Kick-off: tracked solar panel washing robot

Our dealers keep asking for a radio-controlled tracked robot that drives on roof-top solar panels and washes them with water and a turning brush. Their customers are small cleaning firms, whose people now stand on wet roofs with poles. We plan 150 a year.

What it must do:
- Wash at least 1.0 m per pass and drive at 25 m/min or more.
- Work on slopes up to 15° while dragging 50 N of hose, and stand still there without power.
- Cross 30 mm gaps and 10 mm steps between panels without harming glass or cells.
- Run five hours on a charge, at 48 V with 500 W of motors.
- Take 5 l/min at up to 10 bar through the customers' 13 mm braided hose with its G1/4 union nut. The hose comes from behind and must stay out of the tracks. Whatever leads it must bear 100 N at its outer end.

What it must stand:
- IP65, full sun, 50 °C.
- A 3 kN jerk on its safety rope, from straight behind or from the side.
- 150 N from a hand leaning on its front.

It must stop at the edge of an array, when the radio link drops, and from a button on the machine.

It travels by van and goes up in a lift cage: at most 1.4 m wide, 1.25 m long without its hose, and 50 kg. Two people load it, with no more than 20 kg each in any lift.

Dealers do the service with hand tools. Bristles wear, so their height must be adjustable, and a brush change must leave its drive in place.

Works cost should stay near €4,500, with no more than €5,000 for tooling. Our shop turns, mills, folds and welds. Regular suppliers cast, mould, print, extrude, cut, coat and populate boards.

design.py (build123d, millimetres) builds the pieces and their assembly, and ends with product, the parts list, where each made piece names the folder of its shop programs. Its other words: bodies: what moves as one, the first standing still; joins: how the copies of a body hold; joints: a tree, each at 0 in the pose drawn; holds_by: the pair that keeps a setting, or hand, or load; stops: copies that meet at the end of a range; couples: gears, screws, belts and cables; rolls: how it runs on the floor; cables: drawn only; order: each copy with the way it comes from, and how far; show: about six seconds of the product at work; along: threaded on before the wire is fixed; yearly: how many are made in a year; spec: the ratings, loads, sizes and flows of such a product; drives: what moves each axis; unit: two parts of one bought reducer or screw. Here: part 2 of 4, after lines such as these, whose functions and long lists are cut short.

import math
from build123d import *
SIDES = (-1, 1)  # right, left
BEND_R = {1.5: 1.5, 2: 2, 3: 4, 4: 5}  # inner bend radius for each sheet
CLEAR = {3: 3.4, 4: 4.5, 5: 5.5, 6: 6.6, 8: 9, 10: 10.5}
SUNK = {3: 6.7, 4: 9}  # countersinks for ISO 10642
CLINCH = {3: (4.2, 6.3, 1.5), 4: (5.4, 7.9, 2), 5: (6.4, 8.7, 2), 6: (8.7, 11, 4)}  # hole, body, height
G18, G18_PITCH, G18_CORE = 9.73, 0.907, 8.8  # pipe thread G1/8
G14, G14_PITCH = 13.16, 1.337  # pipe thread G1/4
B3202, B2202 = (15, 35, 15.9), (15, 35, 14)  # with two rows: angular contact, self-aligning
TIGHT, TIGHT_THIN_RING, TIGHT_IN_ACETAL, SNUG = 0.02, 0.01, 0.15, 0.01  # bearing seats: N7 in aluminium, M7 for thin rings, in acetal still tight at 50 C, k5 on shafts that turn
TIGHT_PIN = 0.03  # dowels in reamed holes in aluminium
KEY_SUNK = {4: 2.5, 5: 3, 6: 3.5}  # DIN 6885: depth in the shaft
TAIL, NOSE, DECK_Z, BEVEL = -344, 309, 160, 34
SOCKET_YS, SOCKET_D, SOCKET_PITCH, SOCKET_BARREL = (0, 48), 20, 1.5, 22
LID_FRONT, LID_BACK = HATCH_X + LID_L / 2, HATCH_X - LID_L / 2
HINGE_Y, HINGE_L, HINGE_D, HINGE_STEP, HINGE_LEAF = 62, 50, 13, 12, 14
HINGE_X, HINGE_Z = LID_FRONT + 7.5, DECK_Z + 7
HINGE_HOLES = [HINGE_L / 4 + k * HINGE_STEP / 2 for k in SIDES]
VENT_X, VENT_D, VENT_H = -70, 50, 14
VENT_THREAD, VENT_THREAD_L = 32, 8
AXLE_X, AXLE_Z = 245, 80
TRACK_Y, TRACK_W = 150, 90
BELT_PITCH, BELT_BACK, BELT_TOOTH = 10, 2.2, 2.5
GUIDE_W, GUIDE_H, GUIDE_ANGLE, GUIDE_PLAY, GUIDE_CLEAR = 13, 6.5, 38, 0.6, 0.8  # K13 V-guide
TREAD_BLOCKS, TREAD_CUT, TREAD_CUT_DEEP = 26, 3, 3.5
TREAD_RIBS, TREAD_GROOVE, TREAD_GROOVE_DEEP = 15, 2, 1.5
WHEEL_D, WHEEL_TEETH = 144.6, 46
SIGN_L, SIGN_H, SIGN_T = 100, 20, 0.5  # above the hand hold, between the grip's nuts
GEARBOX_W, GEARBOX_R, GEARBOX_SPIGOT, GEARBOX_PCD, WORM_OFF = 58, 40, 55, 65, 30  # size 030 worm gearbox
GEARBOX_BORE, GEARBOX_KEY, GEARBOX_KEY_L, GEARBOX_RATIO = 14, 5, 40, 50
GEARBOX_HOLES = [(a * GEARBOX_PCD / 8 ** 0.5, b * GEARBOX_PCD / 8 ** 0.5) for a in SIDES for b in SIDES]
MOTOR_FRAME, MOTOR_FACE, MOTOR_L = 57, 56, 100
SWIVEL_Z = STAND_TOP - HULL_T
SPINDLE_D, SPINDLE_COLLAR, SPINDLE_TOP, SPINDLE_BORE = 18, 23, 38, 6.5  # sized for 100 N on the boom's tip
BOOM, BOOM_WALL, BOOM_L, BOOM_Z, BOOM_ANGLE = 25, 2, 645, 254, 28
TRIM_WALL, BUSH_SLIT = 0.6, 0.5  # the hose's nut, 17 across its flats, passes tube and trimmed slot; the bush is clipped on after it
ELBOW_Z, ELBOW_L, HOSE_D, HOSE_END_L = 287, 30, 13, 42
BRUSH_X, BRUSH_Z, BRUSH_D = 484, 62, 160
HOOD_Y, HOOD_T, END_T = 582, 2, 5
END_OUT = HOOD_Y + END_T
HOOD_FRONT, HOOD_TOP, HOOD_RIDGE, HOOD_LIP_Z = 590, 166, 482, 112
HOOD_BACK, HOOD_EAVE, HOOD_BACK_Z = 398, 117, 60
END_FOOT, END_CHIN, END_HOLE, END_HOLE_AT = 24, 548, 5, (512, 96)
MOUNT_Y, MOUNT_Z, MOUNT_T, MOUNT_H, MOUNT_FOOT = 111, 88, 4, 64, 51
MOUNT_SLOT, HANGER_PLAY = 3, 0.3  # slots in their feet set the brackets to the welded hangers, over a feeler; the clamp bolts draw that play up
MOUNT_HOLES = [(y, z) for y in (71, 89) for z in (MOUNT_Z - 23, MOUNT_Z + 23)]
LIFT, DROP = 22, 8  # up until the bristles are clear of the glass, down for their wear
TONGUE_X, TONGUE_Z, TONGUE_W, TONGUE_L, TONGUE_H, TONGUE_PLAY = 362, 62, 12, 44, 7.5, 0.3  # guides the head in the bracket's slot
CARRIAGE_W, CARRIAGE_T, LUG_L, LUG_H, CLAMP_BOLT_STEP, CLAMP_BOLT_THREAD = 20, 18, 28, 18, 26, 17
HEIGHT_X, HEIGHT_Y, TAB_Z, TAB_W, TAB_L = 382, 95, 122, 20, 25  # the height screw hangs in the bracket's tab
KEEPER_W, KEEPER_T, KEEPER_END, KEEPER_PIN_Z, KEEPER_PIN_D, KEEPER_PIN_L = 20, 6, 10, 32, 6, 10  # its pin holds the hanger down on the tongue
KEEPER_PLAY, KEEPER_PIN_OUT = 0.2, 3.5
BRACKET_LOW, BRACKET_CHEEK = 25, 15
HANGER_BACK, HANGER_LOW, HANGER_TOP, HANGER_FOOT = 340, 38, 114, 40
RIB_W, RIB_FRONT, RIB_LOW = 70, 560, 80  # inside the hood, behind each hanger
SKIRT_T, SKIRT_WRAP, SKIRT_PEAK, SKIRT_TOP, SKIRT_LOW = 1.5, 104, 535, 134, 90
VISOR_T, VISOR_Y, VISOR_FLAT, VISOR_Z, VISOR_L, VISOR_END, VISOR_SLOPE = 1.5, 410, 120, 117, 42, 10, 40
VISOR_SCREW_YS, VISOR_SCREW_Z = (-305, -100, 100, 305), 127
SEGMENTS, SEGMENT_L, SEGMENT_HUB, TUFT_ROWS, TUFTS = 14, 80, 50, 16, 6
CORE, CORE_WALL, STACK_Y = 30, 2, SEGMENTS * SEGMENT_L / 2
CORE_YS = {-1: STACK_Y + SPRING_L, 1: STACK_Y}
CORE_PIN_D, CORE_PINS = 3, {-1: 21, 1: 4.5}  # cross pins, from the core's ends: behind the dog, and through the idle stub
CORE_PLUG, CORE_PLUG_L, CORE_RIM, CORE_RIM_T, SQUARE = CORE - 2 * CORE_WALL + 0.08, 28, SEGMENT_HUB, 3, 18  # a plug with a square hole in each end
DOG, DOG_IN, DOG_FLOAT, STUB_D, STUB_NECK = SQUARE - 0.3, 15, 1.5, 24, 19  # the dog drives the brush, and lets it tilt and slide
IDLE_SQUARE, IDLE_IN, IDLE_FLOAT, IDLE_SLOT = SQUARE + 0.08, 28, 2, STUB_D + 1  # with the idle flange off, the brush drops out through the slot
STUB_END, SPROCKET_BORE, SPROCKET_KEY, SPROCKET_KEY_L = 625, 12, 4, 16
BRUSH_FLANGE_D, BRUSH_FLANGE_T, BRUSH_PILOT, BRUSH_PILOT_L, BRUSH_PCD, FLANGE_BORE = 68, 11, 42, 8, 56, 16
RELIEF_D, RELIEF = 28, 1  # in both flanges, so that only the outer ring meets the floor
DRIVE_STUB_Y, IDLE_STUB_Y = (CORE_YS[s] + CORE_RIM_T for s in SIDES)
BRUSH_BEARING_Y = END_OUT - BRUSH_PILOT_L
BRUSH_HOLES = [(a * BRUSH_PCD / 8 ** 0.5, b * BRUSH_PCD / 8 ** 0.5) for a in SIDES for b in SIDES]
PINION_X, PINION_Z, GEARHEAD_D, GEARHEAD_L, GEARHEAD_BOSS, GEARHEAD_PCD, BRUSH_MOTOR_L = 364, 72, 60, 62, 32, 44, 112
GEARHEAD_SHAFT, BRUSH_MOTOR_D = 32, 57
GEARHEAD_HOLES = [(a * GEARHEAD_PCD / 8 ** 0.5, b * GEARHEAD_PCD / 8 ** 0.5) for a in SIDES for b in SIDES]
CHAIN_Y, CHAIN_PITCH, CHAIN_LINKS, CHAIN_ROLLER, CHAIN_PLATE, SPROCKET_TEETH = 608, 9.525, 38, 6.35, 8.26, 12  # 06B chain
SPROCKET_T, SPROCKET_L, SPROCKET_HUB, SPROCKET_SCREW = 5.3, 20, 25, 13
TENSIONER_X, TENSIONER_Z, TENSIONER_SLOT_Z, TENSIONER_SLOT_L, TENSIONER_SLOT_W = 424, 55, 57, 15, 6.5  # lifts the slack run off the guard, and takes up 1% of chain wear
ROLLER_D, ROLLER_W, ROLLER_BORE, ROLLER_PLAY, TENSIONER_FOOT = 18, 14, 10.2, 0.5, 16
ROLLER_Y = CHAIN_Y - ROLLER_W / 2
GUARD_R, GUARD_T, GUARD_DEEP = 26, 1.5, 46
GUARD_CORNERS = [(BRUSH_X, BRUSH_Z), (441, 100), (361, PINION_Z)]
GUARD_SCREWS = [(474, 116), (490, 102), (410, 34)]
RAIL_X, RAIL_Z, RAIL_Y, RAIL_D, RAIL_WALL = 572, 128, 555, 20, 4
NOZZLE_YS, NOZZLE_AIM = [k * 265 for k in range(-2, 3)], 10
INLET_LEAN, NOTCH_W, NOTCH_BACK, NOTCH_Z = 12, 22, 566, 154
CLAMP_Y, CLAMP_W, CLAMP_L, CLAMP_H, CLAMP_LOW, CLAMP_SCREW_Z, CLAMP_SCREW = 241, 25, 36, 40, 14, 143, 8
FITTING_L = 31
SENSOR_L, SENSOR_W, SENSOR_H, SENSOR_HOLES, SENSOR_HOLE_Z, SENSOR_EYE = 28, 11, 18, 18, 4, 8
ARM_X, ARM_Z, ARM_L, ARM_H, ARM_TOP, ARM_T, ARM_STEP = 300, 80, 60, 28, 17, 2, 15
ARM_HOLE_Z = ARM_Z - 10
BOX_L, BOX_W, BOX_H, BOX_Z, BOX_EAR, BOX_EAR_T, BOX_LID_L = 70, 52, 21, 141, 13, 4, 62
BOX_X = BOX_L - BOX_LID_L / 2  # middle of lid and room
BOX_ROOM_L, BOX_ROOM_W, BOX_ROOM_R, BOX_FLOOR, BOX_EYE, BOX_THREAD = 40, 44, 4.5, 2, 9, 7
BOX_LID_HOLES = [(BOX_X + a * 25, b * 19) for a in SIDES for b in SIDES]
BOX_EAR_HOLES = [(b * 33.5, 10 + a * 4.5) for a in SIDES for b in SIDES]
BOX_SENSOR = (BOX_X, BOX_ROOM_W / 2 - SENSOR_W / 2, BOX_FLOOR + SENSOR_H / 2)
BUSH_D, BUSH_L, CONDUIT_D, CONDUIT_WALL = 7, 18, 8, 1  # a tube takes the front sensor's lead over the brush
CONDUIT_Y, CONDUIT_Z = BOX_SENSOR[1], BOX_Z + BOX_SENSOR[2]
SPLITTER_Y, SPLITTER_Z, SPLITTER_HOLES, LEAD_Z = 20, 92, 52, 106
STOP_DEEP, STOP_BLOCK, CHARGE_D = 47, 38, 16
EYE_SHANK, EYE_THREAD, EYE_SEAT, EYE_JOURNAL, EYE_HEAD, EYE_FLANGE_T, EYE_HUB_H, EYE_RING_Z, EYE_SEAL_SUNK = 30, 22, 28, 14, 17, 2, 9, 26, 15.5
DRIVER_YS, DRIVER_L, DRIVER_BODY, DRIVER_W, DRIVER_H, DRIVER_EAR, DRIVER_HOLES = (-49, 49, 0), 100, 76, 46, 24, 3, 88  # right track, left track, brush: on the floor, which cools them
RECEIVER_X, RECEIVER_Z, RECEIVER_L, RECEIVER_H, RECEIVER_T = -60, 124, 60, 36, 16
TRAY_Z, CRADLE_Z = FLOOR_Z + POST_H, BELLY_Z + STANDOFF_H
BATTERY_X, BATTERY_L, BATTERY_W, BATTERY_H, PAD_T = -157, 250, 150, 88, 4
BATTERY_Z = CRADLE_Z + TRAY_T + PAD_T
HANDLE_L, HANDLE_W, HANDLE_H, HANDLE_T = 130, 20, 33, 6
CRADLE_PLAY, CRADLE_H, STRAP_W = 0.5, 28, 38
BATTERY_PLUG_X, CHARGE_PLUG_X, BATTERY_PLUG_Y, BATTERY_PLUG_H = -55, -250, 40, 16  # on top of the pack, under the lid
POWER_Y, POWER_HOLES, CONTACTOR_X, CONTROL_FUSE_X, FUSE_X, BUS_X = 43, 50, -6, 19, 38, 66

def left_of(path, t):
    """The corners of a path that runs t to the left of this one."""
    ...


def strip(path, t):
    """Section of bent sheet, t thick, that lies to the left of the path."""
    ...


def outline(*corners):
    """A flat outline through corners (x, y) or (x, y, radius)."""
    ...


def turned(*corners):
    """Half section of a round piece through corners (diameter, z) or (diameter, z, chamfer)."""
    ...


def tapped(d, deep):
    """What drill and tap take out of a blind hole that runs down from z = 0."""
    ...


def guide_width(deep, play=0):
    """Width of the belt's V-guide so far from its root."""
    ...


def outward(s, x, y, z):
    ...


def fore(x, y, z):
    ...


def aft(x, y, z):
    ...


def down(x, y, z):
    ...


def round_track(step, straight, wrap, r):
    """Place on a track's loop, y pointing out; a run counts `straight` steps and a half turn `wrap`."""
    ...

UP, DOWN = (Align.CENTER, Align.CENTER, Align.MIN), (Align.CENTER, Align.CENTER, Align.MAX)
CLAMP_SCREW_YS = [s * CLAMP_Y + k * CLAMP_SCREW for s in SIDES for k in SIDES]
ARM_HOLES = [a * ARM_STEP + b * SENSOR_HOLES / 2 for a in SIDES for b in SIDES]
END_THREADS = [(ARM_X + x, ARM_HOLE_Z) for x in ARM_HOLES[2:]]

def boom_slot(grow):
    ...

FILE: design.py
# ---------------------------------------------------------------- head

def height_hole(s):
    """Where the height screw hangs in a bracket's tab."""
    return Pos(HEIGHT_X, s * (HEIGHT_Y - MOUNT_Y), TAB_Z)


def make_head_bracket():
    """The left one; y = 0 is the face that the hanger bears on."""
    low, high, brow = MOUNT_Z - MOUNT_H / 2, MOUNT_Z + MOUNT_H / 2, TAB_Z - BEND_R[MOUNT_T] - MOUNT_T
    heel, cheek, front = NOSE + 18, TONGUE_X + BRACKET_CHEEK, HEIGHT_X + TAB_W / 2
    with BuildPart() as bracket:
        extrude(strip([(front, 0), (NOSE, 0), (NOSE, -MOUNT_FOOT)], MOUNT_T), TAB_Z)
        extrude(Plane.XZ * outline((NOSE, low), (heel, low, 6), (TONGUE_X - BRACKET_CHEEK, BRACKET_LOW, 8), (cheek, BRACKET_LOW, 8), (cheek, MOUNT_Z - 4, 6), (front, MOUNT_Z + 12, 6), (front, brow),
                                   (heel + 14, brow, 6), (heel, high, 6), (NOSE, high)), MOUNT_FOOT, both=True, mode=Mode.INTERSECT)
        extrude(Plane.YZ.offset(front - TAB_W) * strip([(0, brow - 5), (0, TAB_Z), (-TAB_L, TAB_Z)], MOUNT_T), TAB_W, dir=(1, 0, 0))
        with BuildSketch(Plane.XZ), Locations((TONGUE_X, TONGUE_Z + (LIFT - DROP) / 2)):
            SlotOverall(TONGUE_L + LIFT + DROP, TONGUE_W + TONGUE_PLAY, rotation=90)
        extrude(amount=MOUNT_T, mode=Mode.SUBTRACT)
        with BuildSketch(Plane.YZ.offset(NOSE)), Locations(*[(y - MOUNT_Y, z) for y, z in MOUNT_HOLES]):
            SlotCenterToCenter(MOUNT_SLOT, CLEAR[6])
        extrude(amount=MOUNT_T, mode=Mode.SUBTRACT)
        with Locations(height_hole(1)):
            Hole(CLEAR[6] / 2, MOUNT_T)
    return bracket.part


def make_right_head_bracket():
    with BuildPart() as bracket:
        add(mirror(make_head_bracket(), Plane.XZ, mode=Mode.PRIVATE))
    return bracket.part


def carriage_outline():
    side, end, lug = CARRIAGE_W / 2, TONGUE_L / 2, LUG_H / 2
    return outline((-side, -end, 2), (side, -end, 2), (side, -lug, 4.2), (LUG_L, -lug, 2), (LUG_L, lug, 2), (side, lug, 4.2), (side, end, 2), (-side, end, 2))


LUG_HOLE = outward(1, HEIGHT_X - TONGUE_X, LUG_H / 2, HEIGHT_Y - MOUNT_Y + MOUNT_T)


def make_carriage():
    """z = 0 lies on the bracket's inner face. The tongue runs in the bracket's slot, and the hanger hooks over it."""
    with BuildPart() as carriage:
        extrude(carriage_outline(), CARRIAGE_T, dir=(0, 0, -1))
        with BuildSketch():
            SlotOverall(TONGUE_L, TONGUE_W, rotation=90)
        extrude(amount=TONGUE_H)
        with Locations((0, 0, TONGUE_H)), GridLocations(0, CLAMP_BOLT_STEP, 1, 2):
            add(tapped(6, CLAMP_BOLT_THREAD), mode=Mode.SUBTRACT)
        with Locations(LUG_HOLE):
            Hole(6 / 2, LUG_H)  # M6 for the height screw
    return carriage.part


KEEPER_FROM, KEEPER_TO = -CLAMP_BOLT_STEP / 2 - KEEPER_END, KEEPER_PIN_Z + KEEPER_END


def make_keeper():
    """Clamp plate; x points up. While the bolts are only eased it ties hanger to carriage, so that each height screw both lifts its side and draws it down."""
    with BuildPart() as keeper:
        with Locations((KEEPER_FROM, 0)):
            Box(KEEPER_TO - KEEPER_FROM, KEEPER_W, KEEPER_T, align=(Align.MIN, Align.CENTER, Align.MIN))
        with GridLocations(CLAMP_BOLT_STEP, 0, 2, 1):
            Hole((6 + KEEPER_PLAY) / 2)
        with Locations((KEEPER_PIN_Z, 0)):
            Hole((KEEPER_PIN_D - TIGHT_PIN) / 2)
    return keeper.part


def make_hanger():
    """The left one. Its slot is open below: with the keeper drawn back by four turns of the clamp bolts the head lifts off, and its height stays set."""
    slot, top = TONGUE_W + TONGUE_PLAY, TONGUE_Z + TONGUE_L / 2
    left, right, heel = TONGUE_X - slot / 2, TONGUE_X + slot / 2, HOOD_BACK - 12
    with BuildPart() as hanger:
        extrude(strip([(HANGER_BACK, 0), (HOOD_BACK, 0), (HOOD_BACK, HANGER_FOOT)], MOUNT_T), HANGER_TOP)
        extrude(Plane.XZ * outline((HANGER_BACK, HANGER_LOW, 4), (left, HANGER_LOW, 3), (left, top - slot / 2), (right, top - slot / 2), (right, HANGER_LOW, 3), (heel - 6, HANGER_LOW, 4), (heel, HOOD_BACK_Z, 2),
                                   (HOOD_BACK, HOOD_BACK_Z), (HOOD_BACK, HANGER_TOP), (heel - 6, HANGER_TOP, 8), (HANGER_BACK, top + 10, 8)), HANGER_FOOT, both=True, mode=Mode.INTERSECT)
        with Locations(outward(1, TONGUE_X, 0, top - slot / 2)):
            Hole(slot / 2)
        with Locations(outward(1, TONGUE_X, 0, TONGUE_Z + KEEPER_PIN_Z)):
            Hole((KEEPER_PIN_D + KEEPER_PLAY) / 2)
    return hanger.part


def make_right_hanger():
    with BuildPart() as hanger:
        add(mirror(make_hanger(), Plane.XZ, mode=Mode.PRIVATE))
    return hanger.part


HOOD_NUTS = [*[(HOOD_FRONT, y, BOX_Z + z) for y, z in BOX_EAR_HOLES], *[(HOOD_BACK, SPLITTER_Y + k * SPLITTER_HOLES / 2, SPLITTER_Z) for k in SIDES]]
HOOD_SLOPE = math.atan2(HOOD_TOP - HOOD_EAVE, HOOD_RIDGE - HOOD_BACK)


def on_slope(y, z):
    """Place on the hood's sloping back; its x points up the slope."""
    return Pos(HOOD_BACK + (z - HOOD_EAVE) / math.tan(HOOD_SLOPE), y, z) * Rot(0, -math.degrees(HOOD_SLOPE), 0)


CONDUIT_MOUTH = on_slope(CONDUIT_Y, CONDUIT_Z)


def make_hood():
    with BuildPart() as hood:
        extrude(Plane.XZ * strip([(HOOD_FRONT, HOOD_LIP_Z), (HOOD_FRONT, HOOD_TOP), (HOOD_RIDGE, HOOD_TOP), (HOOD_BACK, HOOD_EAVE), (HOOD_BACK, HOOD_BACK_Z)], HOOD_T), HOOD_Y, both=True)
        with Locations((NOTCH_BACK, 0, NOTCH_Z)):
            Box(HOOD_FRONT - NOTCH_BACK, NOTCH_W, HOOD_TOP - NOTCH_Z, align=(Align.MIN, Align.CENTER, Align.MIN), mode=Mode.SUBTRACT)  # the water fitting stands through
        with Locations(*[fore(HOOD_FRONT, y, CLAMP_SCREW_Z) for y in CLAMP_SCREW_YS]):
            Hole(CLEAR[4] / 2, HOOD_T)
        with Locations(*[fore(HOOD_FRONT, y, VISOR_SCREW_Z) for y in VISOR_SCREW_YS]):
            Hole(CLINCH[4][0] / 2, HOOD_T)
        with Locations(*[(fore if x == HOOD_FRONT else aft)(x, y, z) for x, y, z in HOOD_NUTS]):
            Hole(CLINCH[3][0] / 2, HOOD_T)
        with Locations(fore(HOOD_FRONT, CONDUIT_Y, CONDUIT_Z)):
            Hole((CONDUIT_D + 0.2) / 2, HOOD_T)  # the conduit's two ends
        with BuildSketch(Plane(CONDUIT_MOUTH)), Locations((HOOD_T / 2 / math.tan(HOOD_SLOPE), 0)):
            SlotOverall((CONDUIT_D + 0.2) / math.sin(HOOD_SLOPE) + HOOD_T / math.tan(HOOD_SLOPE), CONDUIT_D + 0.2)
        extrude(amount=-HOOD_T, mode=Mode.SUBTRACT)
    return hood.part


def make_conduit():
    """Its rear end is mitred flush with the hood's slope."""
    with BuildPart() as conduit:
        with BuildSketch(Plane.YZ.offset(HOOD_FRONT)), Locations((CONDUIT_Y, CONDUIT_Z)):
            Circle(CONDUIT_D / 2)
            Circle(CONDUIT_D / 2 - CONDUIT_WALL, mode=Mode.SUBTRACT)
        extrude(amount=HOOD_BACK - HOOD_FRONT)
        split(bisect_by=Plane(CONDUIT_MOUTH), keep=Keep.BOTTOM)
    return conduit.part


def make_hood_rib():
    with BuildPart() as rib:
        extrude(Plane.XZ * strip(left_of([(RIB_FRONT, HOOD_TOP), (HOOD_RIDGE, HOOD_TOP), (HOOD_BACK, HOOD_EAVE), (HOOD_BACK, RIB_LOW)], HOOD_T), MOUNT_T), RIB_W / 2, both=True)
    return rib.part


def end_plate():
    front, ear, roof = HOOD_FRONT - SKIRT_T, ARM_X - 1, ARM_Z - 2 * ARM_T
    with BuildPart() as plate:
        extrude(outline((front, HOOD_TOP, 3), (HOOD_RIDGE, HOOD_TOP, 4), (HOOD_BACK - 2, HOOD_EAVE + 1, 10), (342, 99, 14), (333, roof, 3), (ear, roof, 3), (ear, 58, 6), (340, 40, 20), (396, END_FOOT, 30),
                        (END_CHIN, END_FOOT, 20), (END_CHIN + 4, 72, 30), (front, HOOD_LIP_Z - 2, 6)), END_T, dir=(0, 0, 1))
        with Locations((BRUSH_X, BRUSH_Z)):
            Hole((BRUSH_PILOT + 0.3) / 2)
            with Locations(*BRUSH_HOLES):
                Hole(CLINCH[4][0] / 2)
        with Locations(END_HOLE_AT):
            Hole(END_HOLE / 2)
        with Locations(*END_THREADS):
            Hole(3 / 2)  # M3
    return plate.part


def make_idle_end_plate():
    with BuildPart() as plate:
        add(end_plate())
        with Locations((BRUSH_X, BRUSH_Z)):
            Box(IDLE_SLOT, BRUSH_Z, END_T, align=(Align.CENTER, Align.MAX, Align.MIN), mode=Mode.SUBTRACT)
    return plate.part


def make_drive_end_plate():
    with BuildPart() as plate:
        add(end_plate())
        with Locations((PINION_X, PINION_Z)):
            Hole((GEARHEAD_BOSS + 0.3) / 2)
            with Locations(*GEARHEAD_HOLES):
                Hole(CLEAR[5] / 2)
        with Locations(*GUARD_SCREWS):
            Hole(4 / 2)  # M4
        with BuildSketch(), Locations((TENSIONER_X, TENSIONER_SLOT_Z)):
            Rectangle(TENSIONER_SLOT_W, TENSIONER_SLOT_L)  # holds the bolt's square neck
        extrude(amount=END_T, mode=Mode.SUBTRACT)
    return plate.part


def make_skirt():
    """Rubber splash flap: clamped under the visor, its ends drawn up and bonded round the corners."""
    x, y, top = HOOD_FRONT + SKIRT_T, END_OUT + SKIRT_T, HOOD_TOP - 1
    edge = [(y + 1, top), (SKIRT_PEAK, top), (VISOR_Y, SKIRT_TOP)], [(VISOR_FLAT, SKIRT_LOW), (VISOR_Y, SKIRT_LOW + 8), (y - 10, HOOD_LIP_Z - 2), (y + 1, HOOD_LIP_Z - 2)]
    with BuildPart() as skirt:
        extrude(Plane.XY.offset(SKIRT_LOW) * strip([(x - SKIRT_WRAP, -y), (x, -y), (x, y), (x - SKIRT_WRAP, y)], SKIRT_T), top - SKIRT_LOW)
        extrude(Plane.YZ * outline(*edge[0], *[(-a, b) for a, b in edge[0][::-1] + edge[1][::-1]], *edge[1]), x + 1, dir=(1, 0, 0), mode=Mode.INTERSECT)
        extrude(Plane.XZ * outline((x - SKIRT_WRAP, SKIRT_LOW), (x - 10, SKIRT_LOW), (x - 10, HOOD_LIP_Z - 2), (x - SKIRT_WRAP, HOOD_LIP_Z + 12)), y, both=True, mode=Mode.SUBTRACT)
        with Locations(*[fore(x, v, VISOR_SCREW_Z) for v in VISOR_SCREW_YS]):
            Hole(5 / 2, SKIRT_T)
    return skirt.part


def make_visor():
    """x = 0 is its back, z = 0 the fold."""
    slope = Plane(origin=(0, 0, 0), x_dir=(0, 1, 0), z_dir=(math.sin(math.radians(VISOR_SLOPE)), 0, math.cos(math.radians(VISOR_SLOPE))))
    tip = (VISOR_L * math.cos(math.radians(VISOR_SLOPE)), -VISOR_L * math.sin(math.radians(VISOR_SLOPE)))
    with BuildPart() as visor:
        extrude(Plane.XZ * strip([(0, SKIRT_TOP - VISOR_Z), (0, 0), tip], VISOR_T), VISOR_Y, both=True)
        for s in SIDES:
            extrude(slope * outline((s * VISOR_Y, -VISOR_END), (s * VISOR_FLAT, -VISOR_L), (s * VISOR_Y, -VISOR_L)), 2 * VISOR_T, both=True, mode=Mode.SUBTRACT)
        with Locations(*[aft(0, y, VISOR_SCREW_Z - VISOR_Z) for y in VISOR_SCREW_YS]):
            Hole(CLEAR[4] / 2, VISOR_T)
    return visor.part


def guard_outline(r):
    with BuildSketch() as flat:
        Polygon(*GUARD_CORNERS, align=None)
        offset(amount=r)
    return flat.sketch


def make_guard_face():
    with BuildPart() as face:
        extrude(guard_outline(GUARD_R), GUARD_T)
    return face.part


def make_guard_band():
    brush, peak, motor = map(Vector, GUARD_CORNERS)
    rise, run = (peak - brush).normalized(), (motor - brush).normalized()
    a, b = brush + rise * 25, brush + run * 25
    notch = [a, b, b + run.rotate(Axis.Z, 90) * 40, brush + Vector(60, -40), brush + Vector(60, 40), a + rise.rotate(Axis.Z, -90) * 40]
    with BuildPart() as band:
        extrude(guard_outline(GUARD_R), GUARD_DEEP - 2 * GUARD_T)
        extrude(guard_outline(GUARD_R - GUARD_T), GUARD_DEEP, mode=Mode.SUBTRACT)
        extrude(outline(*[(p.X, p.Y) for p in notch]), BRUSH_FLANGE_T, both=True, mode=Mode.SUBTRACT)  # clears the bearing flange
        with Locations(Pos((brush + motor) / 2) * Rot(0, 0, math.degrees(math.atan2(run.Y, run.X))) * Pos(0, GUARD_R)):
            Box(0.4, 10, GUARD_DEEP, align=UP, mode=Mode.SUBTRACT)  # weld gap
    return band.part


def make_guard_foot():
    with BuildPart() as foot:
        with BuildSketch():
            add(guard_outline(GUARD_R + 3))
            add(outline((432, 124), (447, 138, 6), (502, 104, 6), (488, 88)))
            with Locations(GUARD_SCREWS[2]):
                RectangleRounded(22, 16, 5)
            add(guard_outline(GUARD_R - GUARD_T), mode=Mode.SUBTRACT)
            with Locations((BRUSH_X, BRUSH_Z)):
                Circle(BRUSH_FLANGE_D / 2 + 1.5, mode=Mode.SUBTRACT)
            with Locations(*GUARD_SCREWS):
                Circle(CLEAR[4] / 2, mode=Mode.SUBTRACT)
        extrude(amount=GUARD_T, dir=(0, 0, 1))
    return foot.part


CORE_PIN_YS = [s * (CORE_YS[s] - CORE_PINS[s]) for s in SIDES]


def make_brush_core():
    with BuildPart() as core:
        with BuildSketch(Plane.XY.offset(-CORE_YS[-1])):
            Rectangle(CORE, CORE)
            Rectangle(CORE - 2 * CORE_WALL, CORE - 2 * CORE_WALL, mode=Mode.SUBTRACT)
        extrude(amount=sum(CORE_YS.values()))
        with Locations(*[fore(0, 0, y) for y in CORE_PIN_YS]):
            Hole(CORE_PIN_D / 2)
    return core.part


def make_core_plug():
    """z = 0 is the core's end; its rim keeps spring and segments on. It is drilled for either end."""
    with BuildPart() as plug:
        with BuildSketch():
            RectangleRounded(CORE_PLUG, CORE_PLUG, 2)
        extrude(amount=-CORE_PLUG_L)
        with BuildSketch():
            Circle(CORE_RIM / 2)
        extrude(amount=CORE_RIM_T)
        Box(SQUARE, SQUARE, 3 * CORE_PLUG_L, mode=Mode.SUBTRACT)
        with Locations(*[fore(0, 0, -deep) for deep in CORE_PINS.values()]):
            Hole(CORE_PIN_D / 2)
    return plug.part


def stub_blank(face, inside, *end):
    """z is the distance from the robot's middle; face: that of the core's plug; inside: how far it reaches into it; end: the corners beyond the bearing's shoulder."""
    collar = face + DOG_FLOAT + 2
    with BuildPart() as stub:
        revolve(turned((0, face - inside), (STUB_D, face - inside, 3.5), (STUB_D, collar, 0.5), (STUB_NECK, collar), (STUB_NECK, BRUSH_BEARING_Y), (B3202[0] + SNUG, BRUSH_BEARING_Y), *end), Axis.Z)
    return stub.part


def square_end(across, shoulder):
    """What the mill takes off a stub's inner end."""
    with BuildPart() as scrap, Locations((0, 0, shoulder)):
        Box(2 * STUB_D, 2 * STUB_D, 2 * IDLE_IN, align=DOWN)
        Box(across, across, 2 * IDLE_IN, align=DOWN, mode=Mode.SUBTRACT)
    return scrap.part


def idle_stub_blank():
    end = BRUSH_BEARING_Y + B2202[2]
    return stub_blank(IDLE_STUB_Y, IDLE_IN, (B2202[0] + SNUG, end, 0.5), (0, end))


def make_idle_stub():
    with BuildPart() as stub:
        add(idle_stub_blank())
        add(square_end(IDLE_SQUARE, IDLE_STUB_Y), mode=Mode.SUBTRACT)
        with Locations(fore(0, 0, CORE_PIN_YS[1])):
            Hole((CORE_PIN_D + 0.2) / 2)
    return stub.part


SPROCKET_Y = CHAIN_Y - SPROCKET_T / 2
SPROCKET_KEY_Y, PINION_FACE = SPROCKET_Y + SPROCKET_L / 2, SPROCKET_Y + SPROCKET_T - HOOD_Y  # the pinion's hub faces the gearhead


def drive_stub_blank():
    seat = SPROCKET_BORE - 0.03
    return stub_blank(DRIVE_STUB_Y, DOG_IN, (B3202[0] + SNUG, SPROCKET_Y, 0.5), (seat, SPROCKET_Y), (seat, STUB_END, 0.5), (0, STUB_END))


def make_drive_stub():
    with BuildPart() as stub:
        add(drive_stub_blank())
        add(square_end(DOG, DRIVE_STUB_Y + DOG_FLOAT), mode=Mode.SUBTRACT)
        with BuildSketch(Plane.YZ.offset(SPROCKET_BORE / 2 - KEY_SUNK[SPROCKET_KEY])), Locations((0, SPROCKET_KEY_Y)):
            SlotOverall(SPROCKET_KEY_L, SPROCKET_KEY, rotation=90)
        extrude(amount=SPROCKET_KEY, mode=Mode.SUBTRACT)
    return stub.part


def bearing_flange(seat, floor):
    """z = 0 lies on the end plate."""
    with BuildPart() as flange:
        revolve(turned((seat, -BRUSH_PILOT_L, 0.5), (BRUSH_PILOT, -BRUSH_PILOT_L, 0.5), (BRUSH_PILOT, 0), (BRUSH_FLANGE_D, 0, 0.3), (BRUSH_FLANGE_D, BRUSH_FLANGE_T, 0.8),
                       (FLANGE_BORE, BRUSH_FLANGE_T, 0.3), (FLANGE_BORE, floor + RELIEF), (RELIEF_D, floor + RELIEF), (RELIEF_D, floor), (seat, floor)), Axis.Z)
        with Locations((0, 0, BRUSH_FLANGE_T)), Locations(*BRUSH_HOLES):
            CounterSinkHole(CLEAR[4] / 2, SUNK[4] / 2, BRUSH_FLANGE_T, 90)
    return flange.part


DRIVE_FLOOR, IDLE_FLOOR = B3202[2] - BRUSH_PILOT_L, B2202[2] + IDLE_FLOAT - BRUSH_PILOT_L


def make_brush_flange():
    """Its two-row bearing takes the chain's pull alone."""
    seat = B3202[1] - TIGHT
    with BuildPart() as flange:
        add(bearing_flange(seat, DRIVE_FLOOR))
    return flange.part


def make_idle_flange():
    """Its self-aligning bearing slides in it, and so takes up the welded hood's length and skew."""
    seat = B2202[1] + 0.04
    with BuildPart() as flange:
        add(bearing_flange(seat, IDLE_FLOOR))
    return flange.part


JOURNAL_FROM, JOURNAL_TO = ROLLER_Y - ROLLER_PLAY - END_OUT, ROLLER_Y + ROLLER_W + ROLLER_PLAY - END_OUT


def make_tensioner_spacer():
    """The roller turns on its journal."""
    journal = ROLLER_BORE - 0.2
    with BuildPart() as spacer:
        revolve(turned((CLEAR[6], 0), (TENSIONER_FOOT, 0, 0.3), (TENSIONER_FOOT, JOURNAL_FROM, 0.3), (journal, JOURNAL_FROM), (journal, JOURNAL_TO, 0.3), (CLEAR[6], JOURNAL_TO)), Axis.Z)
    return spacer.part


def make_tensioner_roller():
    with BuildPart() as roller:
        revolve(turned((ROLLER_BORE, 0, 0.3), (ROLLER_D, 0, 0.5), (ROLLER_D, ROLLER_W, 0.5), (ROLLER_BORE, ROLLER_W, 0.3)), Axis.Z)
    return roller.part


RAIL_THREAD, INLET_SEAT = 13, Rot(0, INLET_LEAN, 0) * Pos(0, 0, RAIL_D / 2)


def nozzle_seat(y, r):
    return Pos(0, y, 0) * Rot(0, 180 - NOZZLE_AIM, 0) * Pos(0, 0, r)


def make_spray_rail():
    with BuildPart() as rail:
        with BuildSketch(Plane.XZ):
            Circle(RAIL_D / 2)
            Circle(RAIL_D / 2 - RAIL_WALL, mode=Mode.SUBTRACT)
        extrude(amount=RAIL_Y, both=True)
        with Locations(*[outward(s, 0, RAIL_Y, 0) for s in SIDES]):
            Hole(G14 / 2, RAIL_THREAD)  # G1/4 for the plugs
        with Locations(INLET_SEAT, *[nozzle_seat(y, RAIL_D / 2) for y in NOZZLE_YS]):
            Hole(G18 / 2, RAIL_D / 2)  # G1/8 for inlet and nozzles
    return rail.part


CLAMP_FRONT, CLAMP_THREAD = HOOD_FRONT - HOOD_T - RAIL_X, 10


def make_rail_clamp():
    with BuildPart() as clamp:
        with Locations((CLAMP_FRONT, 0, -CLAMP_LOW)):
            Box(CLAMP_L, CLAMP_W, CLAMP_H, align=(Align.MAX, Align.CENTER, Align.MIN))
        with Locations(outward(1, 0, 0, 0)):
            Hole((RAIL_D + 0.2) / 2)
        with Locations(*[fore(CLAMP_FRONT, k * CLAMP_SCREW, CLAMP_SCREW_Z - RAIL_Z) for k in SIDES]):
            add(tapped(4, CLAMP_THREAD), mode=Mode.SUBTRACT)
        with Locations(aft(CLAMP_FRONT - CLAMP_L, 0, 0)):
            Hole(4 / 2, CLAMP_L - CLAMP_FRONT)  # M4 set screw
    return clamp.part

def make_sensor_arm():
    """y = 0 is the face on the end plate, z = 0 the top."""
    with BuildPart() as arm:
        extrude(Plane.YZ * strip([(ARM_T, -ARM_H), (ARM_T, 0), (ARM_T - ARM_TOP, 0)], ARM_T), ARM_L / 2, both=True)
        with Locations(*[outward(1, x, ARM_T, ARM_HOLE_Z - ARM_Z) for x in ARM_HOLES]):
            Hole(CLEAR[3] / 2, ARM_T)
    return arm.part


def box_outline():
    y, ear = BOX_W / 2, BOX_W / 2 + BOX_EAR
    return outline((0, -ear), (BOX_EAR_T, -ear), (BOX_EAR_T, -y, 4.2), (BOX_L, -y, 3), (BOX_L, y, 3), (BOX_EAR_T, y, 4.2), (BOX_EAR_T, ear), (0, ear))


def make_sensor_box():
    x, y, z = BOX_SENSOR
    with BuildPart() as box:
        extrude(box_outline(), BOX_H)
        with BuildSketch(Plane.XY.offset(BOX_FLOOR)), Locations((BOX_X, 0)):
            RectangleRounded(BOX_ROOM_L, BOX_ROOM_W, BOX_ROOM_R)
        extrude(amount=BOX_H, mode=Mode.SUBTRACT)
        with Locations((x + SENSOR_EYE, y)):
            Hole(BOX_EYE / 2)  # the sensor looks down through it
        with Locations((0, 0, BOX_H)), Locations(*BOX_LID_HOLES):
            add(tapped(3, BOX_THREAD), mode=Mode.SUBTRACT)
        with Locations(*[aft(0, a, b) for a, b in BOX_EAR_HOLES]):
            Hole(CLEAR[3] / 2, BOX_EAR_T)
        with Locations(aft(0, y, z)):
            Hole(BUSH_D / 2, BOX_X)  # cable
        with Locations(*[outward(1, x + k * SENSOR_HOLES / 2, BOX_W / 2, z + SENSOR_HOLE_Z) for k in SIDES]):
            Hole(CLEAR[3] / 2, BOX_W / 2)
    return box.part


def make_box_lid():
    with BuildPart() as lid:
        with BuildSketch(), Locations((BOX_X, 0)):
            RectangleRounded(BOX_LID_L, BOX_W, 3)
        extrude(amount=ARM_T)
        with Locations(*BOX_LID_HOLES):
            Hole(CLEAR[3] / 2)
    return lid.part


# ---------------------------------------------------------------- bought units

def make_track_belt():
    r, straight = WHEEL_D / 2, 2 * AXLE_X // BELT_PITCH
    with BuildPart() as belt:
        with BuildSketch():
            SlotCenterToCenter(2 * AXLE_X, WHEEL_D + 2 * BELT_BACK)
            SlotCenterToCenter(2 * AXLE_X, WHEEL_D, mode=Mode.SUBTRACT)
            with Locations(*[round_track(k, straight, WHEEL_TEETH // 2, r) for k in range(2 * straight + WHEEL_TEETH)]):
                Polygon((-2.8, 0.4), (-1.75, -BELT_TOOTH), (1.75, -BELT_TOOTH), (2.8, 0.4), align=None)  # T10 tooth
        extrude(amount=TRACK_W)
        guide = outline(*[(r - deep, TRACK_W / 2 + k * guide_width(deep) / 2) for deep, k in ((-1, 1), (GUIDE_H, 1), (GUIDE_H, -1), (-1, -1))])
        for half in (Rot(0, 0, 0), Rot(0, 0, 180)):
            section = half * Pos(-AXLE_X, 0) * (Plane.YZ * guide)
            extrude(section, 2 * AXLE_X, dir=(half * Pos(1, 0)).position)
            revolve(section, Axis((half * Pos(-AXLE_X, 0)).position, (0, 0, 1)), 180)
    return belt.part


def make_tread():
    """The backing that the belt's maker casts on and grooves."""
    inner, outer = WHEEL_D + 2 * BELT_BACK, 2 * AXLE_Z
    block = (4 * AXLE_X + math.pi * outer) / TREAD_BLOCKS
    with BuildPart() as tread:
        with BuildSketch():
            SlotCenterToCenter(2 * AXLE_X, outer)
            SlotCenterToCenter(2 * AXLE_X, inner, mode=Mode.SUBTRACT)
            with Locations(*[round_track(k + 0.45, 2 * AXLE_X / block, math.pi * AXLE_Z / block, AXLE_Z) for k in range(TREAD_BLOCKS)]):
                Rectangle(TREAD_CUT, 2 * TREAD_CUT_DEEP, mode=Mode.SUBTRACT)
        extrude(amount=TRACK_W)
        with BuildSketch(*[Plane.XY.offset(k * TRACK_W / TREAD_RIBS - TREAD_GROOVE / 2) for k in range(1, TREAD_RIBS)]):
            SlotCenterToCenter(2 * AXLE_X, outer + 2)
            SlotCenterToCenter(2 * AXLE_X, outer - 2 * TREAD_GROOVE_DEEP, mode=Mode.SUBTRACT)
        extrude(amount=TREAD_GROOVE, mode=Mode.SUBTRACT)
    return tread.part


def make_worm_gearbox():
    """The origin lies midway on the output's axis; the worm runs along x above it."""
    with BuildPart() as case:
        with BuildSketch(Plane.XZ):
            RectangleRounded(2 * GEARBOX_R, 2 * GEARBOX_R - 4, 12)
        extrude(amount=GEARBOX_W / 2, both=True)
        with Locations(aft(GEARBOX_R, 0, WORM_OFF)):
            Cylinder(21, GEARBOX_R + MOTOR_FACE, align=UP)
        with BuildSketch(Plane.YZ.offset(-MOTOR_FACE)), Locations((0, WORM_OFF)):
            RectangleRounded(MOTOR_FRAME, MOTOR_FRAME, 6)
        extrude(amount=7)
        with Locations(outward(1, 0, 0, 0)):
            Cylinder(GEARBOX_SPIGOT / 2, GEARBOX_W + 5)
            Hole(25.2 / 2)
            Cylinder(22.5, 22, mode=Mode.SUBTRACT)
        with Locations(aft(-MOTOR_FACE, 0, WORM_OFF)):
            Hole(9, MOTOR_FACE + 32)
        with Locations(*[outward(s, x, GEARBOX_W / 2, z) for s in SIDES for x, z in GEARBOX_HOLES]):
            Hole(6 / 2, 12)
    return case.part


def make_worm_wheel():
    with BuildPart() as wheel:
        with Locations(outward(1, 0, 0, 0)):
            Cylinder(25 / 2, GEARBOX_W + 5)
            Cylinder(21.5, 21.9)
            Hole(GEARBOX_BORE / 2)
        Box(GEARBOX_BORE / 2 + 2.3, 2 * GEARBOX_W, GEARBOX_KEY, align=(Align.MIN, Align.CENTER, Align.CENTER), mode=Mode.SUBTRACT)
    return wheel.part


def make_drive_motor():
    """Stator and shields; z runs back from the mounting face."""
    with BuildPart() as motor:
        Cylinder(MOTOR_FRAME / 2 - 0.5, MOTOR_L, align=UP)
        with BuildSketch(Plane.XY, Plane.XY.offset(MOTOR_L - 14)):
            RectangleRounded(MOTOR_FRAME, MOTOR_FRAME, 8)
        extrude(amount=14)
        with Locations((0, 0, 14)):
            Cylinder(15, MOTOR_L - 34, align=UP, mode=Mode.SUBTRACT)
        Cylinder(4.1, MOTOR_L - 8, align=UP, mode=Mode.SUBTRACT)
    return motor.part


def make_drive_rotor():
    with BuildPart() as rotor:
        revolve(turned((0, -MOTOR_FACE - 30), (12, -MOTOR_FACE - 30), (12, -MOTOR_FACE - 14), (16, -MOTOR_FACE - 14), (16, 14 - MOTOR_FACE), (12, 14 - MOTOR_FACE), (12, -4),  # worm
                       (8, -4), (8, 18), (29, 18), (29, MOTOR_L - 24), (8, MOTOR_L - 24), (8, MOTOR_L - 9), (0, MOTOR_L - 9)), Axis.Z)
    return rotor.part


def make_brush_gearhead():
    with BuildPart() as head:
        revolve(turned((12.2, 4), (GEARHEAD_BOSS, 4, 0.5), (GEARHEAD_BOSS, 0), (GEARHEAD_D, 0, 1), (GEARHEAD_D, -GEARHEAD_L), (9, -GEARHEAD_L), (9, 6 - GEARHEAD_L), (42, 6 - GEARHEAD_L), (42, -18), (12.2, -18)), Axis.Z)
        with Locations(*GEARHEAD_HOLES):
            Hole(5 / 2, 10)
    return head.part


def make_gearhead_shaft():
    seat = SPROCKET_BORE - 0.02
    with BuildPart() as shaft:
        revolve(turned((0, -26), (8.6, -26), (8.6, -38), (40, -38), (40, -19), (seat, -19), (seat, GEARHEAD_SHAFT, 0.5), (0, GEARHEAD_SHAFT)), Axis.Z)
        with BuildSketch(Plane.YZ.offset(SPROCKET_BORE / 2 - KEY_SUNK[SPROCKET_KEY])), Locations((0, PINION_FACE - SPROCKET_L / 2)):
            SlotOverall(SPROCKET_KEY_L, SPROCKET_KEY, rotation=90)
        extrude(amount=SPROCKET_KEY, mode=Mode.SUBTRACT)
    return shaft.part


def make_brush_motor():
    a, b = -GEARHEAD_L, -GEARHEAD_L - BRUSH_MOTOR_L
    with BuildPart() as motor:
        revolve(turned((0, b), (BRUSH_MOTOR_D, b, 2), (BRUSH_MOTOR_D, a, 0.5), (8.2, a), (8.2, a - 14), (30, a - 14), (30, b + 20), (8.2, b + 20), (8.2, b + 8), (0, b + 8)), Axis.Z)
        with Locations((0, 0, b)):
            Cylinder(8, 12, align=DOWN)  # gland
    return motor.part


def make_brush_rotor():
    a, b = -GEARHEAD_L, -GEARHEAD_L - BRUSH_MOTOR_L
    with BuildPart() as rotor:
        revolve(turned((0, b + 9), (8, b + 9), (8, b + 24), (29, b + 24), (29, a - 18), (8, a - 18), (8, -26.5), (0, -26.5)), Axis.Z)
    return rotor.part


def pitch_radius(teeth):
    return CHAIN_PITCH / 2 / math.sin(math.pi / teeth)


def chain_pins():
    """The pins' centres, counter-clockwise from the one ahead of the brush's axis. The tensioner lies outside the loop, so its radius counts as negative."""
    wheels = [(Vector(BRUSH_X, BRUSH_Z), pitch_radius(SPROCKET_TEETH)), (Vector(PINION_X, PINION_Z), pitch_radius(SPROCKET_TEETH)), (Vector(TENSIONER_X, TENSIONER_Z), -(ROLLER_D + CHAIN_PLATE) / 2 - 0.8)]
    pairs = list(zip(wheels, wheels[1:] + wheels[:1]))
    leave = [(math.atan2((b - a).Y, (b - a).X) - math.acos((r - q) / (b - a).length)) % math.tau for (a, r), (b, q) in pairs]
    at = lambda centre, r, angle: centre + Vector(math.cos(angle), math.sin(angle)) * r
    arc = lambda c, r, a0, a1: ((a1 - a0) / (2 * math.asin(CHAIN_PITCH / 2 / r)), lambda f: at(c, r, a0 + f * (a1 - a0)))
    run = lambda p, q: ((q - p).length / CHAIN_PITCH, lambda f: p + (q - p) * f)
    legs = []
    for ((a, r), (b, q)), a0, a1 in zip(pairs, [0, *leave], leave):
        legs += [arc(a, r, a0, a1), run(at(a, r, a1), at(b, q, a1))]
    legs.append(arc(*wheels[0], leave[-1], math.tau))
    total, pins = sum(n for n, _ in legs), []
    for link in range(CHAIN_LINKS):
        s, k = link * total / CHAIN_LINKS, 0
        while s > legs[k][0]:
            s, k = s - legs[k][0], k + 1
        pins.append(legs[k][1](s / legs[k][0]))
    return pins


def in_mesh(x, z):
    """The turn of the sprocket at x, z that brings a gap to the nearest roller."""
    pin = min((p - Vector(x, z) for p in chain_pins()), key=lambda p: p.length)
    return Rot(0, 0, math.degrees(math.atan2(pin.Y, pin.X)))


def make_chain():
    pins = chain_pins()
    links = [Location((p + q) / 2, (0, 0, math.degrees(math.atan2(q.Y - p.Y, q.X - p.X)))) for p, q in zip(pins, pins[1:] + pins[:1])]
    with BuildPart() as chain:
        with Locations(*pins):
            Cylinder(CHAIN_ROLLER / 2, 10)
        for first, z, t in ((0, 2.86, 1.4), (1, 4.4, 1.1)):  # inner and outer plates
            with BuildSketch(Plane.XY.offset(z), Plane.XY.offset(-z - t)), Locations(*links[first::2]):
                SlotCenterToCenter(CHAIN_PITCH, CHAIN_PLATE)
            extrude(amount=t)
    return chain.part


def chain_wheel(teeth):
    with BuildSketch() as wheel:
        Circle(pitch_radius(teeth) + 2)
        with PolarLocations(pitch_radius(teeth), teeth):
            Circle(0.505 * CHAIN_ROLLER, mode=Mode.SUBTRACT)
            Polygon((-1.35, -2.9), (3, -4.9), (3, 4.9), (-1.35, 2.9), align=None, mode=Mode.SUBTRACT)
    return wheel.sketch


def make_sprocket():
    with BuildPart() as sprocket:
        extrude(chain_wheel(SPROCKET_TEETH), SPROCKET_T)
        Cylinder(SPROCKET_HUB / 2, SPROCKET_L, align=UP)
        Hole(SPROCKET_BORE / 2)
        Box(SPROCKET_BORE / 2 + 1.8, SPROCKET_KEY, SPROCKET_L, align=(Align.MIN, Align.CENTER, Align.MIN), mode=Mode.SUBTRACT)
        with Locations(fore(SPROCKET_HUB / 2, 0, SPROCKET_SCREW)):
            Hole(4 / 2, SPROCKET_HUB / 2)
    return sprocket.part


def make_brush_segment():
    """Its y points down."""
    step, root = SEGMENT_L / (TUFTS + 0.5), SEGMENT_HUB / 2 - 3
    long = BRUSH_D / 2 - root
    rows = [row * 360 / TUFT_ROWS for row in range(TUFT_ROWS)]
    room = lambda angle: (BRUSH_Z - step / 2 - root * math.sin(math.radians(angle))) / long
    lean = lambda angle: 180 - math.degrees(math.asin(room(angle))) - angle if 45 < angle < 135 else 0
    with BuildPart() as segment:
        Cylinder(SEGMENT_HUB / 2, SEGMENT_L, align=UP)
        with Locations(*[Rot(0, 0, angle) * Pos(root, 0, (k + 0.5 + row % 2 / 2) * step) * Rot(0, 0, lean(angle)) * Rot(0, 90, 0) for row, angle in enumerate(rows) for k in range(TUFTS)]):
            Cone(2.5, 0.45 * step, long, align=UP)
        Box(CORE + 0.3, CORE + 0.3, SEGMENT_L, align=UP, mode=Mode.SUBTRACT)
    return segment.part


def make_hinge_foot():
    """The origin lies on the axis, where the two halves meet."""
    with BuildPart() as foot:
        with BuildSketch(Plane.XZ.offset(-0.2)):
            Circle(HINGE_D / 2)
            with Locations((-4, DECK_Z - HINGE_Z)):
                Rectangle(HINGE_LEAF + 10, 3, align=(Align.MIN, Align.MIN))
        extrude(amount=0.2 - HINGE_L / 2)
        with Locations(*[(HINGE_LEAF, y, DECK_Z - HINGE_Z + 3) for y in HINGE_HOLES]):
            CounterSinkHole(CLEAR[4] / 2, SUNK[4] / 2, 3, 90)
    return foot.part


def make_hinge_knuckle():
    with BuildPart() as knuckle:
        with BuildSketch(Plane.XZ):
            Circle(HINGE_D / 2)
            with Locations((LID_FRONT - HINGE_X, 1)):
                Rectangle(6, 10, align=(Align.MIN, Align.CENTER))
        extrude(amount=HINGE_L / 2)
        with Locations(*[aft(LID_FRONT - HINGE_X, -y, 1) for y in HINGE_HOLES]):
            Hole(4 / 2, 9)
    return knuckle.part


def key_ribs(keys, play=0):
    with BuildPart() as ribs, Locations(*[Rot(0, 0, angle) * Pos(SOCKET_BARREL / 2, 0, 3) for angle in keys]):
        Box(2.4 + play, 2 + play, 10 + play, align=UP)
    return ribs.part


def make_socket(keys):
    barrel = SOCKET_BARREL + 0.04  # over its seal
    with BuildPart() as socket:
        revolve(turned((0, -19), (17, -19), (17, -12), (SOCKET_D, -12, 0.5), (SOCKET_D, 0), (28, 0), (28, 3, 0.5), (barrel, 3), (barrel, 13, 0.5), (0, 13)), Axis.Z)
        add(key_ribs(keys))
    return socket.part


LATCH_AT = aft(-15.5, 0, 12)


def make_plug(keys):
    with BuildPart() as plug:
        revolve(turned((SOCKET_BARREL, 3), (31, 3, 1), (31, 20), (29, 22), (28, 38, 1.5), (0, 38), (0, 14), (SOCKET_BARREL, 14)), Axis.Z)
        add(key_ribs(keys, 0.3), mode=Mode.SUBTRACT)
        with Locations(LATCH_AT):
            Hole(10 / 2, 2)
    return plug.part


def make_plug_latch():
    with BuildPart() as latch:
        revolve(turned((0, -2), (10, -2), (10, 1), (13, 1), (13, 3.5, 0.8), (0, 3.5)), Axis.Z)
    return latch.part


PLUG_L = 56


def make_plug_nut():
    with BuildPart() as nut:
        with BuildSketch(Plane.XY.offset(38)):
            RegularPolygon(12.5, 12)
        extrude(amount=10)
        revolve(turned((0, 48), (23, 48), (22, 53), (16, PLUG_L), (0, PLUG_L)), Axis.Z)
    return nut.part


CAP_RING = 1.5


def make_dust_cap():
    """Its ring lies under the socket's flange; the cap hangs before the nose."""
    with BuildPart() as cap:
        with Locations(Rot(0, 45, 0)):
            Cylinder(17, CAP_RING, align=UP)
            Hole(SOCKET_D / 2 + 0.1)
        extrude(Plane.XZ * outline((11, -11), (21, -16), (23, -32), (25, -32), (23, -14.5), (12, -10)), 3, both=True)
        with Locations(fore(22, 0, -43)):
            Cylinder(13.5, 8, align=UP)
            Cylinder(11, 6, align=UP, mode=Mode.SUBTRACT)
    return cap.part


def make_charge_socket():
    with BuildPart() as socket:
        revolve(turned((0, -17), (13, -17), (13, -10), (CHARGE_D, -10, 0.5), (CHARGE_D, 0), (23, 0), (23, 3, 0.5), (CHARGE_D, 3), (CHARGE_D, 11, 0.5), (0, 11)), Axis.Z)
    return socket.part


def make_charge_cap():
    with BuildPart() as cap:
        revolve(turned((CHARGE_D, 3), (22, 3), (22, 15, 1.5), (0, 15), (0, 12), (CHARGE_D, 12)), Axis.Z)
    return cap.part


def make_stop_button():
    with BuildPart() as button:
        revolve(turned((0, -13), (22, -13), (22, 0), (29.5, 0), (29.5, 11, 1), (18, 11), (18, 20), (0, 20)), Axis.Z)
    return button.part


def make_stop_head():
    with BuildPart() as head:
        with Locations((0, 0, 20)):
            Cylinder(20, 19, align=UP)
        fillet(head.edges().group_by(Axis.Z)[-1], 9)
    return head.part


def make_stop_contact():
    with BuildPart() as contact:
        with BuildSketch(Plane.XY.offset(-13)):
            RectangleRounded(29.5, 29.5, 2)
        extrude(amount=-6)
        with Locations((0, 0, -STOP_DEEP)):
            Box(10, STOP_BLOCK, STOP_DEEP - 19, align=UP)
    return contact.part


def make_main_switch():
    with BuildPart() as switch:
        Box(40, 44, 36, align=DOWN)
        fillet(switch.edges().filter_by(Axis.Z), 6)
        Cylinder(11, 12, align=UP)
        Cylinder(4, 24, align=UP)
        with Locations(*[fore(20, k * 10, -22) for k in SIDES]):
            Cylinder(4, 6, align=UP)  # studs
    return switch.part


def make_switch_knob():
    with BuildPart() as knob:
        with Locations((0, 0, 13)):
            Cylinder(14, 8, align=UP)
            Box(10, 38, 20, align=UP)  # lies level when on
            Cylinder(3.98, 11, align=UP, mode=Mode.SUBTRACT)
        chamfer(knob.edges().group_by(Axis.Z)[-1], 2)
    return knob.part


def make_vent():
    """The membrane lies under its bright cap."""
    bore = VENT_THREAD - 6
    with BuildPart() as vent:
        revolve(turned((bore, -VENT_THREAD_L), (VENT_THREAD, -VENT_THREAD_L, 0.8), (VENT_THREAD, 0), (VENT_D - 3, 0), (VENT_D - 3, 1.5), (VENT_D, 1.5), (VENT_D, VENT_H, 1), (0, VENT_H), (0, VENT_H - 4), (bore, VENT_H - 4)), Axis.Z)
    return vent.part


def make_gland():
    with BuildPart() as gland:
        revolve(turned((5, -8), (12, -8), (12, 5.5), (16.8, 5.5), (16.8, 17), (12, 22), (5, 22)), Axis.Z)
        with BuildSketch():
            RegularPolygon(7.5, 6, major_radius=False)
            Circle(5, mode=Mode.SUBTRACT)
        extrude(amount=3.5)
    return gland.part


def make_aerial():
    with BuildPart() as aerial:
        revolve(turned((0, -11), (6, -11), (6, 0), (12, 0), (12, 12), (9, 16), (8, 50, 2), (0, 50)), Axis.Z)
    return aerial.part


EYE_HUB_TOP = EYE_FLANGE_T + EYE_HUB_H


def make_eye_bolt():
    """The swivel eye's fixed part: its flange is drawn flat onto the wall."""
    return screw(10, EYE_SHANK, [(10, 0), (EYE_SEAT, 0), (EYE_SEAT, EYE_FLANGE_T), (EYE_JOURNAL, EYE_FLANGE_T), (EYE_JOURNAL, EYE_HUB_TOP), (EYE_HEAD, EYE_HUB_TOP), (EYE_HEAD, EYE_HUB_TOP + 5, 1)], 6, 5)


def make_rope_eye():
    """It turns on its bolt until the rope pulls in the ring's plane."""
    with BuildPart() as eye:
        with Locations((0, 0, EYE_HUB_TOP)):
            Cylinder(EYE_SEAT / 2, EYE_HUB_H - 0.1, align=DOWN)
        with Locations(outward(1, 0, 0, EYE_RING_Z)):
            Torus(17.5, 5)
        revolve(turned((0, 0), (EYE_JOURNAL + 0.1, 0), (EYE_JOURNAL + 0.1, EYE_HUB_TOP), (EYE_HEAD + 0.6, EYE_HUB_TOP), (EYE_HEAD + 0.6, EYE_RING_Z), (0, EYE_RING_Z)), Axis.Z, mode=Mode.SUBTRACT)
    return eye.part


def make_motor_driver():
    """Potted on a base plate; its leads leave the front end."""
    with BuildPart() as driver:
        Box(DRIVER_L, DRIVER_W, DRIVER_EAR, align=UP)
        Box(DRIVER_BODY, DRIVER_W, DRIVER_H, align=UP)
        chamfer(driver.edges().group_by(Axis.Z)[-1], 1)
        with GridLocations(DRIVER_HOLES, 0, 2, 1):
            Hole(CLEAR[4] / 2)
    return driver.part


def make_receiver():
    """y = 0 lies on the wall."""
    with BuildPart() as receiver:
        Box(RECEIVER_L, RECEIVER_T, RECEIVER_H, align=(Align.CENTER, Align.MAX, Align.CENTER))
        fillet(receiver.edges().filter_by(Axis.Y), 3)
    return receiver.part


def power_block(wide, high, *terminals):
    with BuildPart() as block:
        Box(wide, POWER_HOLES + 8, 3, align=UP)
        Box(wide, POWER_HOLES - 10, high - 4, align=UP)
        with Locations(*terminals):
            Cylinder(2.8, high, align=UP)
        with GridLocations(0, POWER_HOLES, 1, 2):
            Hole(CLEAR[3] / 2)
    return block.part


CONTACTOR_H, FUSE_H, BUS_H = 44, 24, 20
FEED_FUSE, PRECHARGE_FUSE = (-15, -5), (15, 5)  # the terminals of the two small fuses: source, controller


def make_contactor():
    return power_block(32, CONTACTOR_H, (-8, 11), (8, 11), (0, -13))


def make_fuse_holder():
    return power_block(20, FUSE_H, (0, -12), (0, 12))


def make_control_fuse():
    return power_block(12, FUSE_H, *[(0, y) for y in (*FEED_FUSE, *PRECHARGE_FUSE)])


def make_bus_block():
    return power_block(26, BUS_H, *[(a * 6, b * 7.5) for a in SIDES for b in range(-2, 3)])


XT90, XT60 = (18, 8), (13.5, 6)  # sockets for the load and for charging


def make_battery():
    with BuildPart() as pack:
        Box(BATTERY_L, BATTERY_W, BATTERY_H, align=UP)
        fillet(pack.edges().filter_by(Axis.Z), 8)
        chamfer(pack.edges().group_by(Axis.Z)[-1], 2)
        for x, (wide, thick) in ((BATTERY_PLUG_X, XT90), (CHARGE_PLUG_X, XT60)):
            with Locations((x - BATTERY_X, BATTERY_PLUG_Y, BATTERY_H)):
                Box(thick, wide, 10, align=DOWN, mode=Mode.SUBTRACT)
        with BuildSketch(Plane.XZ), Locations((0, BATTERY_H)):  # carrying handle; the strap passes under it
            RectangleRounded(HANDLE_L, 2 * HANDLE_H, 14)
            RectangleRounded(HANDLE_L - 2 * HANDLE_T, 2 * (HANDLE_H - HANDLE_T), 14 - HANDLE_T, mode=Mode.SUBTRACT)
        extrude(amount=HANDLE_W / 2, both=True)
    return pack.part


def make_battery_plug(wide, thick):
    """Angled: its leads leave sideways."""
    with BuildPart() as plug:
        Box(thick + 6, wide + 3, BATTERY_PLUG_H, align=UP)
        Box(thick + 0.04, wide + 0.04, 9, align=DOWN)
    return plug.part


def make_battery_strap():
    wide, high = BATTERY_W, BATTERY_Z + BATTERY_H - CRADLE_Z
    with BuildPart() as strap:
        with BuildSketch(Plane.YZ), Locations((0, high / 2)):
            RectangleRounded(wide + 3, high + 3, 3.5)
            RectangleRounded(wide, high, 2, mode=Mode.SUBTRACT)
        extrude(amount=STRAP_W / 2, both=True)
    return strap.part


def make_lift_sign():
    with BuildPart() as sign:
        with BuildSketch():
            RectangleRounded(SIGN_L, SIGN_H, 2)
        extrude(amount=SIGN_T)
    return sign.part


def make_edge_sensor():
    with BuildPart() as sensor:
        Box(SENSOR_L, SENSOR_W, SENSOR_H)
        chamfer(sensor.edges().filter_by(Axis.Y), 1)
        with Locations((SENSOR_EYE, 0, -SENSOR_H / 2)):
            Cylinder(4, 1, align=UP, mode=Mode.SUBTRACT)  # transducer
        with Locations(*[outward(1, k * SENSOR_HOLES / 2, 0, SENSOR_HOLE_Z) for k in SIDES]):
            Hole(3 / 2)
    return sensor.part


def make_splitter():
    with BuildPart() as splitter:
        Box(18, SPLITTER_HOLES + 10, 3, align=UP)
        Box(18, SPLITTER_HOLES - 12, 16, align=UP)
        with GridLocations(0, SPLITTER_HOLES, 1, 2):
            Hole(CLEAR[3] / 2)
    return splitter.part


def make_cable_clip(d):
    with BuildPart() as clip:
        Box(16, 16, 1.5, align=UP)
        with BuildSketch(Plane.XZ), Locations((0, d / 2 + 1.7)):
            Circle(d / 2 + 1.4)
            Circle(d / 2 + 0.2, mode=Mode.SUBTRACT)
        extrude(amount=4, both=True)
    return clip.part


def make_cable_bush():
    with BuildPart() as bush:
        revolve(turned((4.6, -BUSH_L), (BUSH_D + 0.08, -BUSH_L, 0.5), (BUSH_D + 0.08, 0), (4.6, 0)), Axis.Z)
    return bush.part


def make_slot_trim():
    """z = 0 is the boom's top."""
    with BuildPart() as trim:
        extrude(boom_slot(2.5), 1.5)
        extrude(boom_slot(0), -BOOM_WALL)
        extrude(Plane.XY.offset(-BOOM_WALL) * boom_slot(0.8), -0.8)
        extrude(boom_slot(-TRIM_WALL), 2 * BOOM_WALL, both=True, mode=Mode.SUBTRACT)
    return trim.part


def make_tip_bush():
    inside = BOOM - 2 * BOOM_WALL
    with BuildPart() as bush:
        with BuildSketch():
            RectangleRounded(BOOM, BOOM, 1.5)
        extrude(amount=2)
        with BuildSketch():
            RectangleRounded(inside + 0.08, inside + 0.08, 2)  # over its ribs, as pressed in
        extrude(amount=-12)
        with Locations((0, 0, 2)):
            CounterSinkHole((HOSE_D + 1) / 2, (HOSE_D + 6) / 2, counter_sink_angle=60)
        Box(BOOM, BUSH_SLIT, 2 * BOOM, align=(Align.MAX, Align.CENTER, Align.CENTER), mode=Mode.SUBTRACT)  # on top, where the hose does not bear
    return bush.part


def make_tube_fitting():
    with BuildPart() as fitting:
        revolve(turned((6, -6), (G18, -6, 0.5), (G18, 0), (16.8, 0), (16.8, FITTING_L - 4, 0.8), (10.2, FITTING_L - 4), (10.2, 8), (6, 8)), Axis.Z)
        with BuildSketch(Plane.XY.offset(FITTING_L - 14)):
            RegularPolygon(8.5, 6, major_radius=False)
            Circle(7, mode=Mode.SUBTRACT)
        extrude(amount=9)
    return fitting.part


def make_tube_collar():
    with BuildPart() as collar:
        revolve(turned((10.2, FITTING_L - 4), (13, FITTING_L - 4), (13, FITTING_L - 2), (17, FITTING_L - 2), (17, FITTING_L, 0.5), (10.2, FITTING_L)), Axis.Z)
    return collar.part


ELBOW_RISE = ELBOW_Z - SWIVEL_Z - SPINDLE_TOP


def make_elbow():
    """z = 0 is the spindle's top; the hose leaves along x."""
    with BuildPart() as elbow:
        revolve(turned((0, -7), (G18, -7, 0.5), (G18, 4), (12, 4), (12, ELBOW_RISE + 6, 2), (0, ELBOW_RISE + 6)), Axis.Z)
        with Locations(fore(0, 0, ELBOW_RISE)):
            Cylinder(5.5, ELBOW_L - 12, align=UP)
        with BuildSketch(Plane.YZ.offset(ELBOW_L - 12)), Locations((0, ELBOW_RISE)):
            RegularPolygon(7.5, 6, major_radius=False)
        extrude(amount=12)
        with Locations(fore(ELBOW_L, 0, ELBOW_RISE)):
            Cylinder(G14 / 2, 9, align=UP)
        with Locations(fore(ELBOW_L + 9, 0, ELBOW_RISE)):
            Hole(6.4 / 2, ELBOW_L + 9)
        with Locations(down(0, 0, -7)):
            Hole(6 / 2, ELBOW_RISE + 9)
    return elbow.part


def make_hose_end():
    with BuildPart() as end:
        revolve(turned((G14, 0), (16, 0), (16, 16), (12, 16), (12, 19), (15, 19), (15, 26), (14, 27), (15, 28), (15, 34), (14, 35), (15, 36), (15, HOSE_END_L, 0.5), (7, HOSE_END_L), (7, 10), (G14, 10)), Axis.Z)
        with BuildSketch():
            RegularPolygon(8.5, 6, major_radius=False)
            Circle(7.5, mode=Mode.SUBTRACT)
        extrude(amount=13)
    return end.part


NOZZLE_L = 15
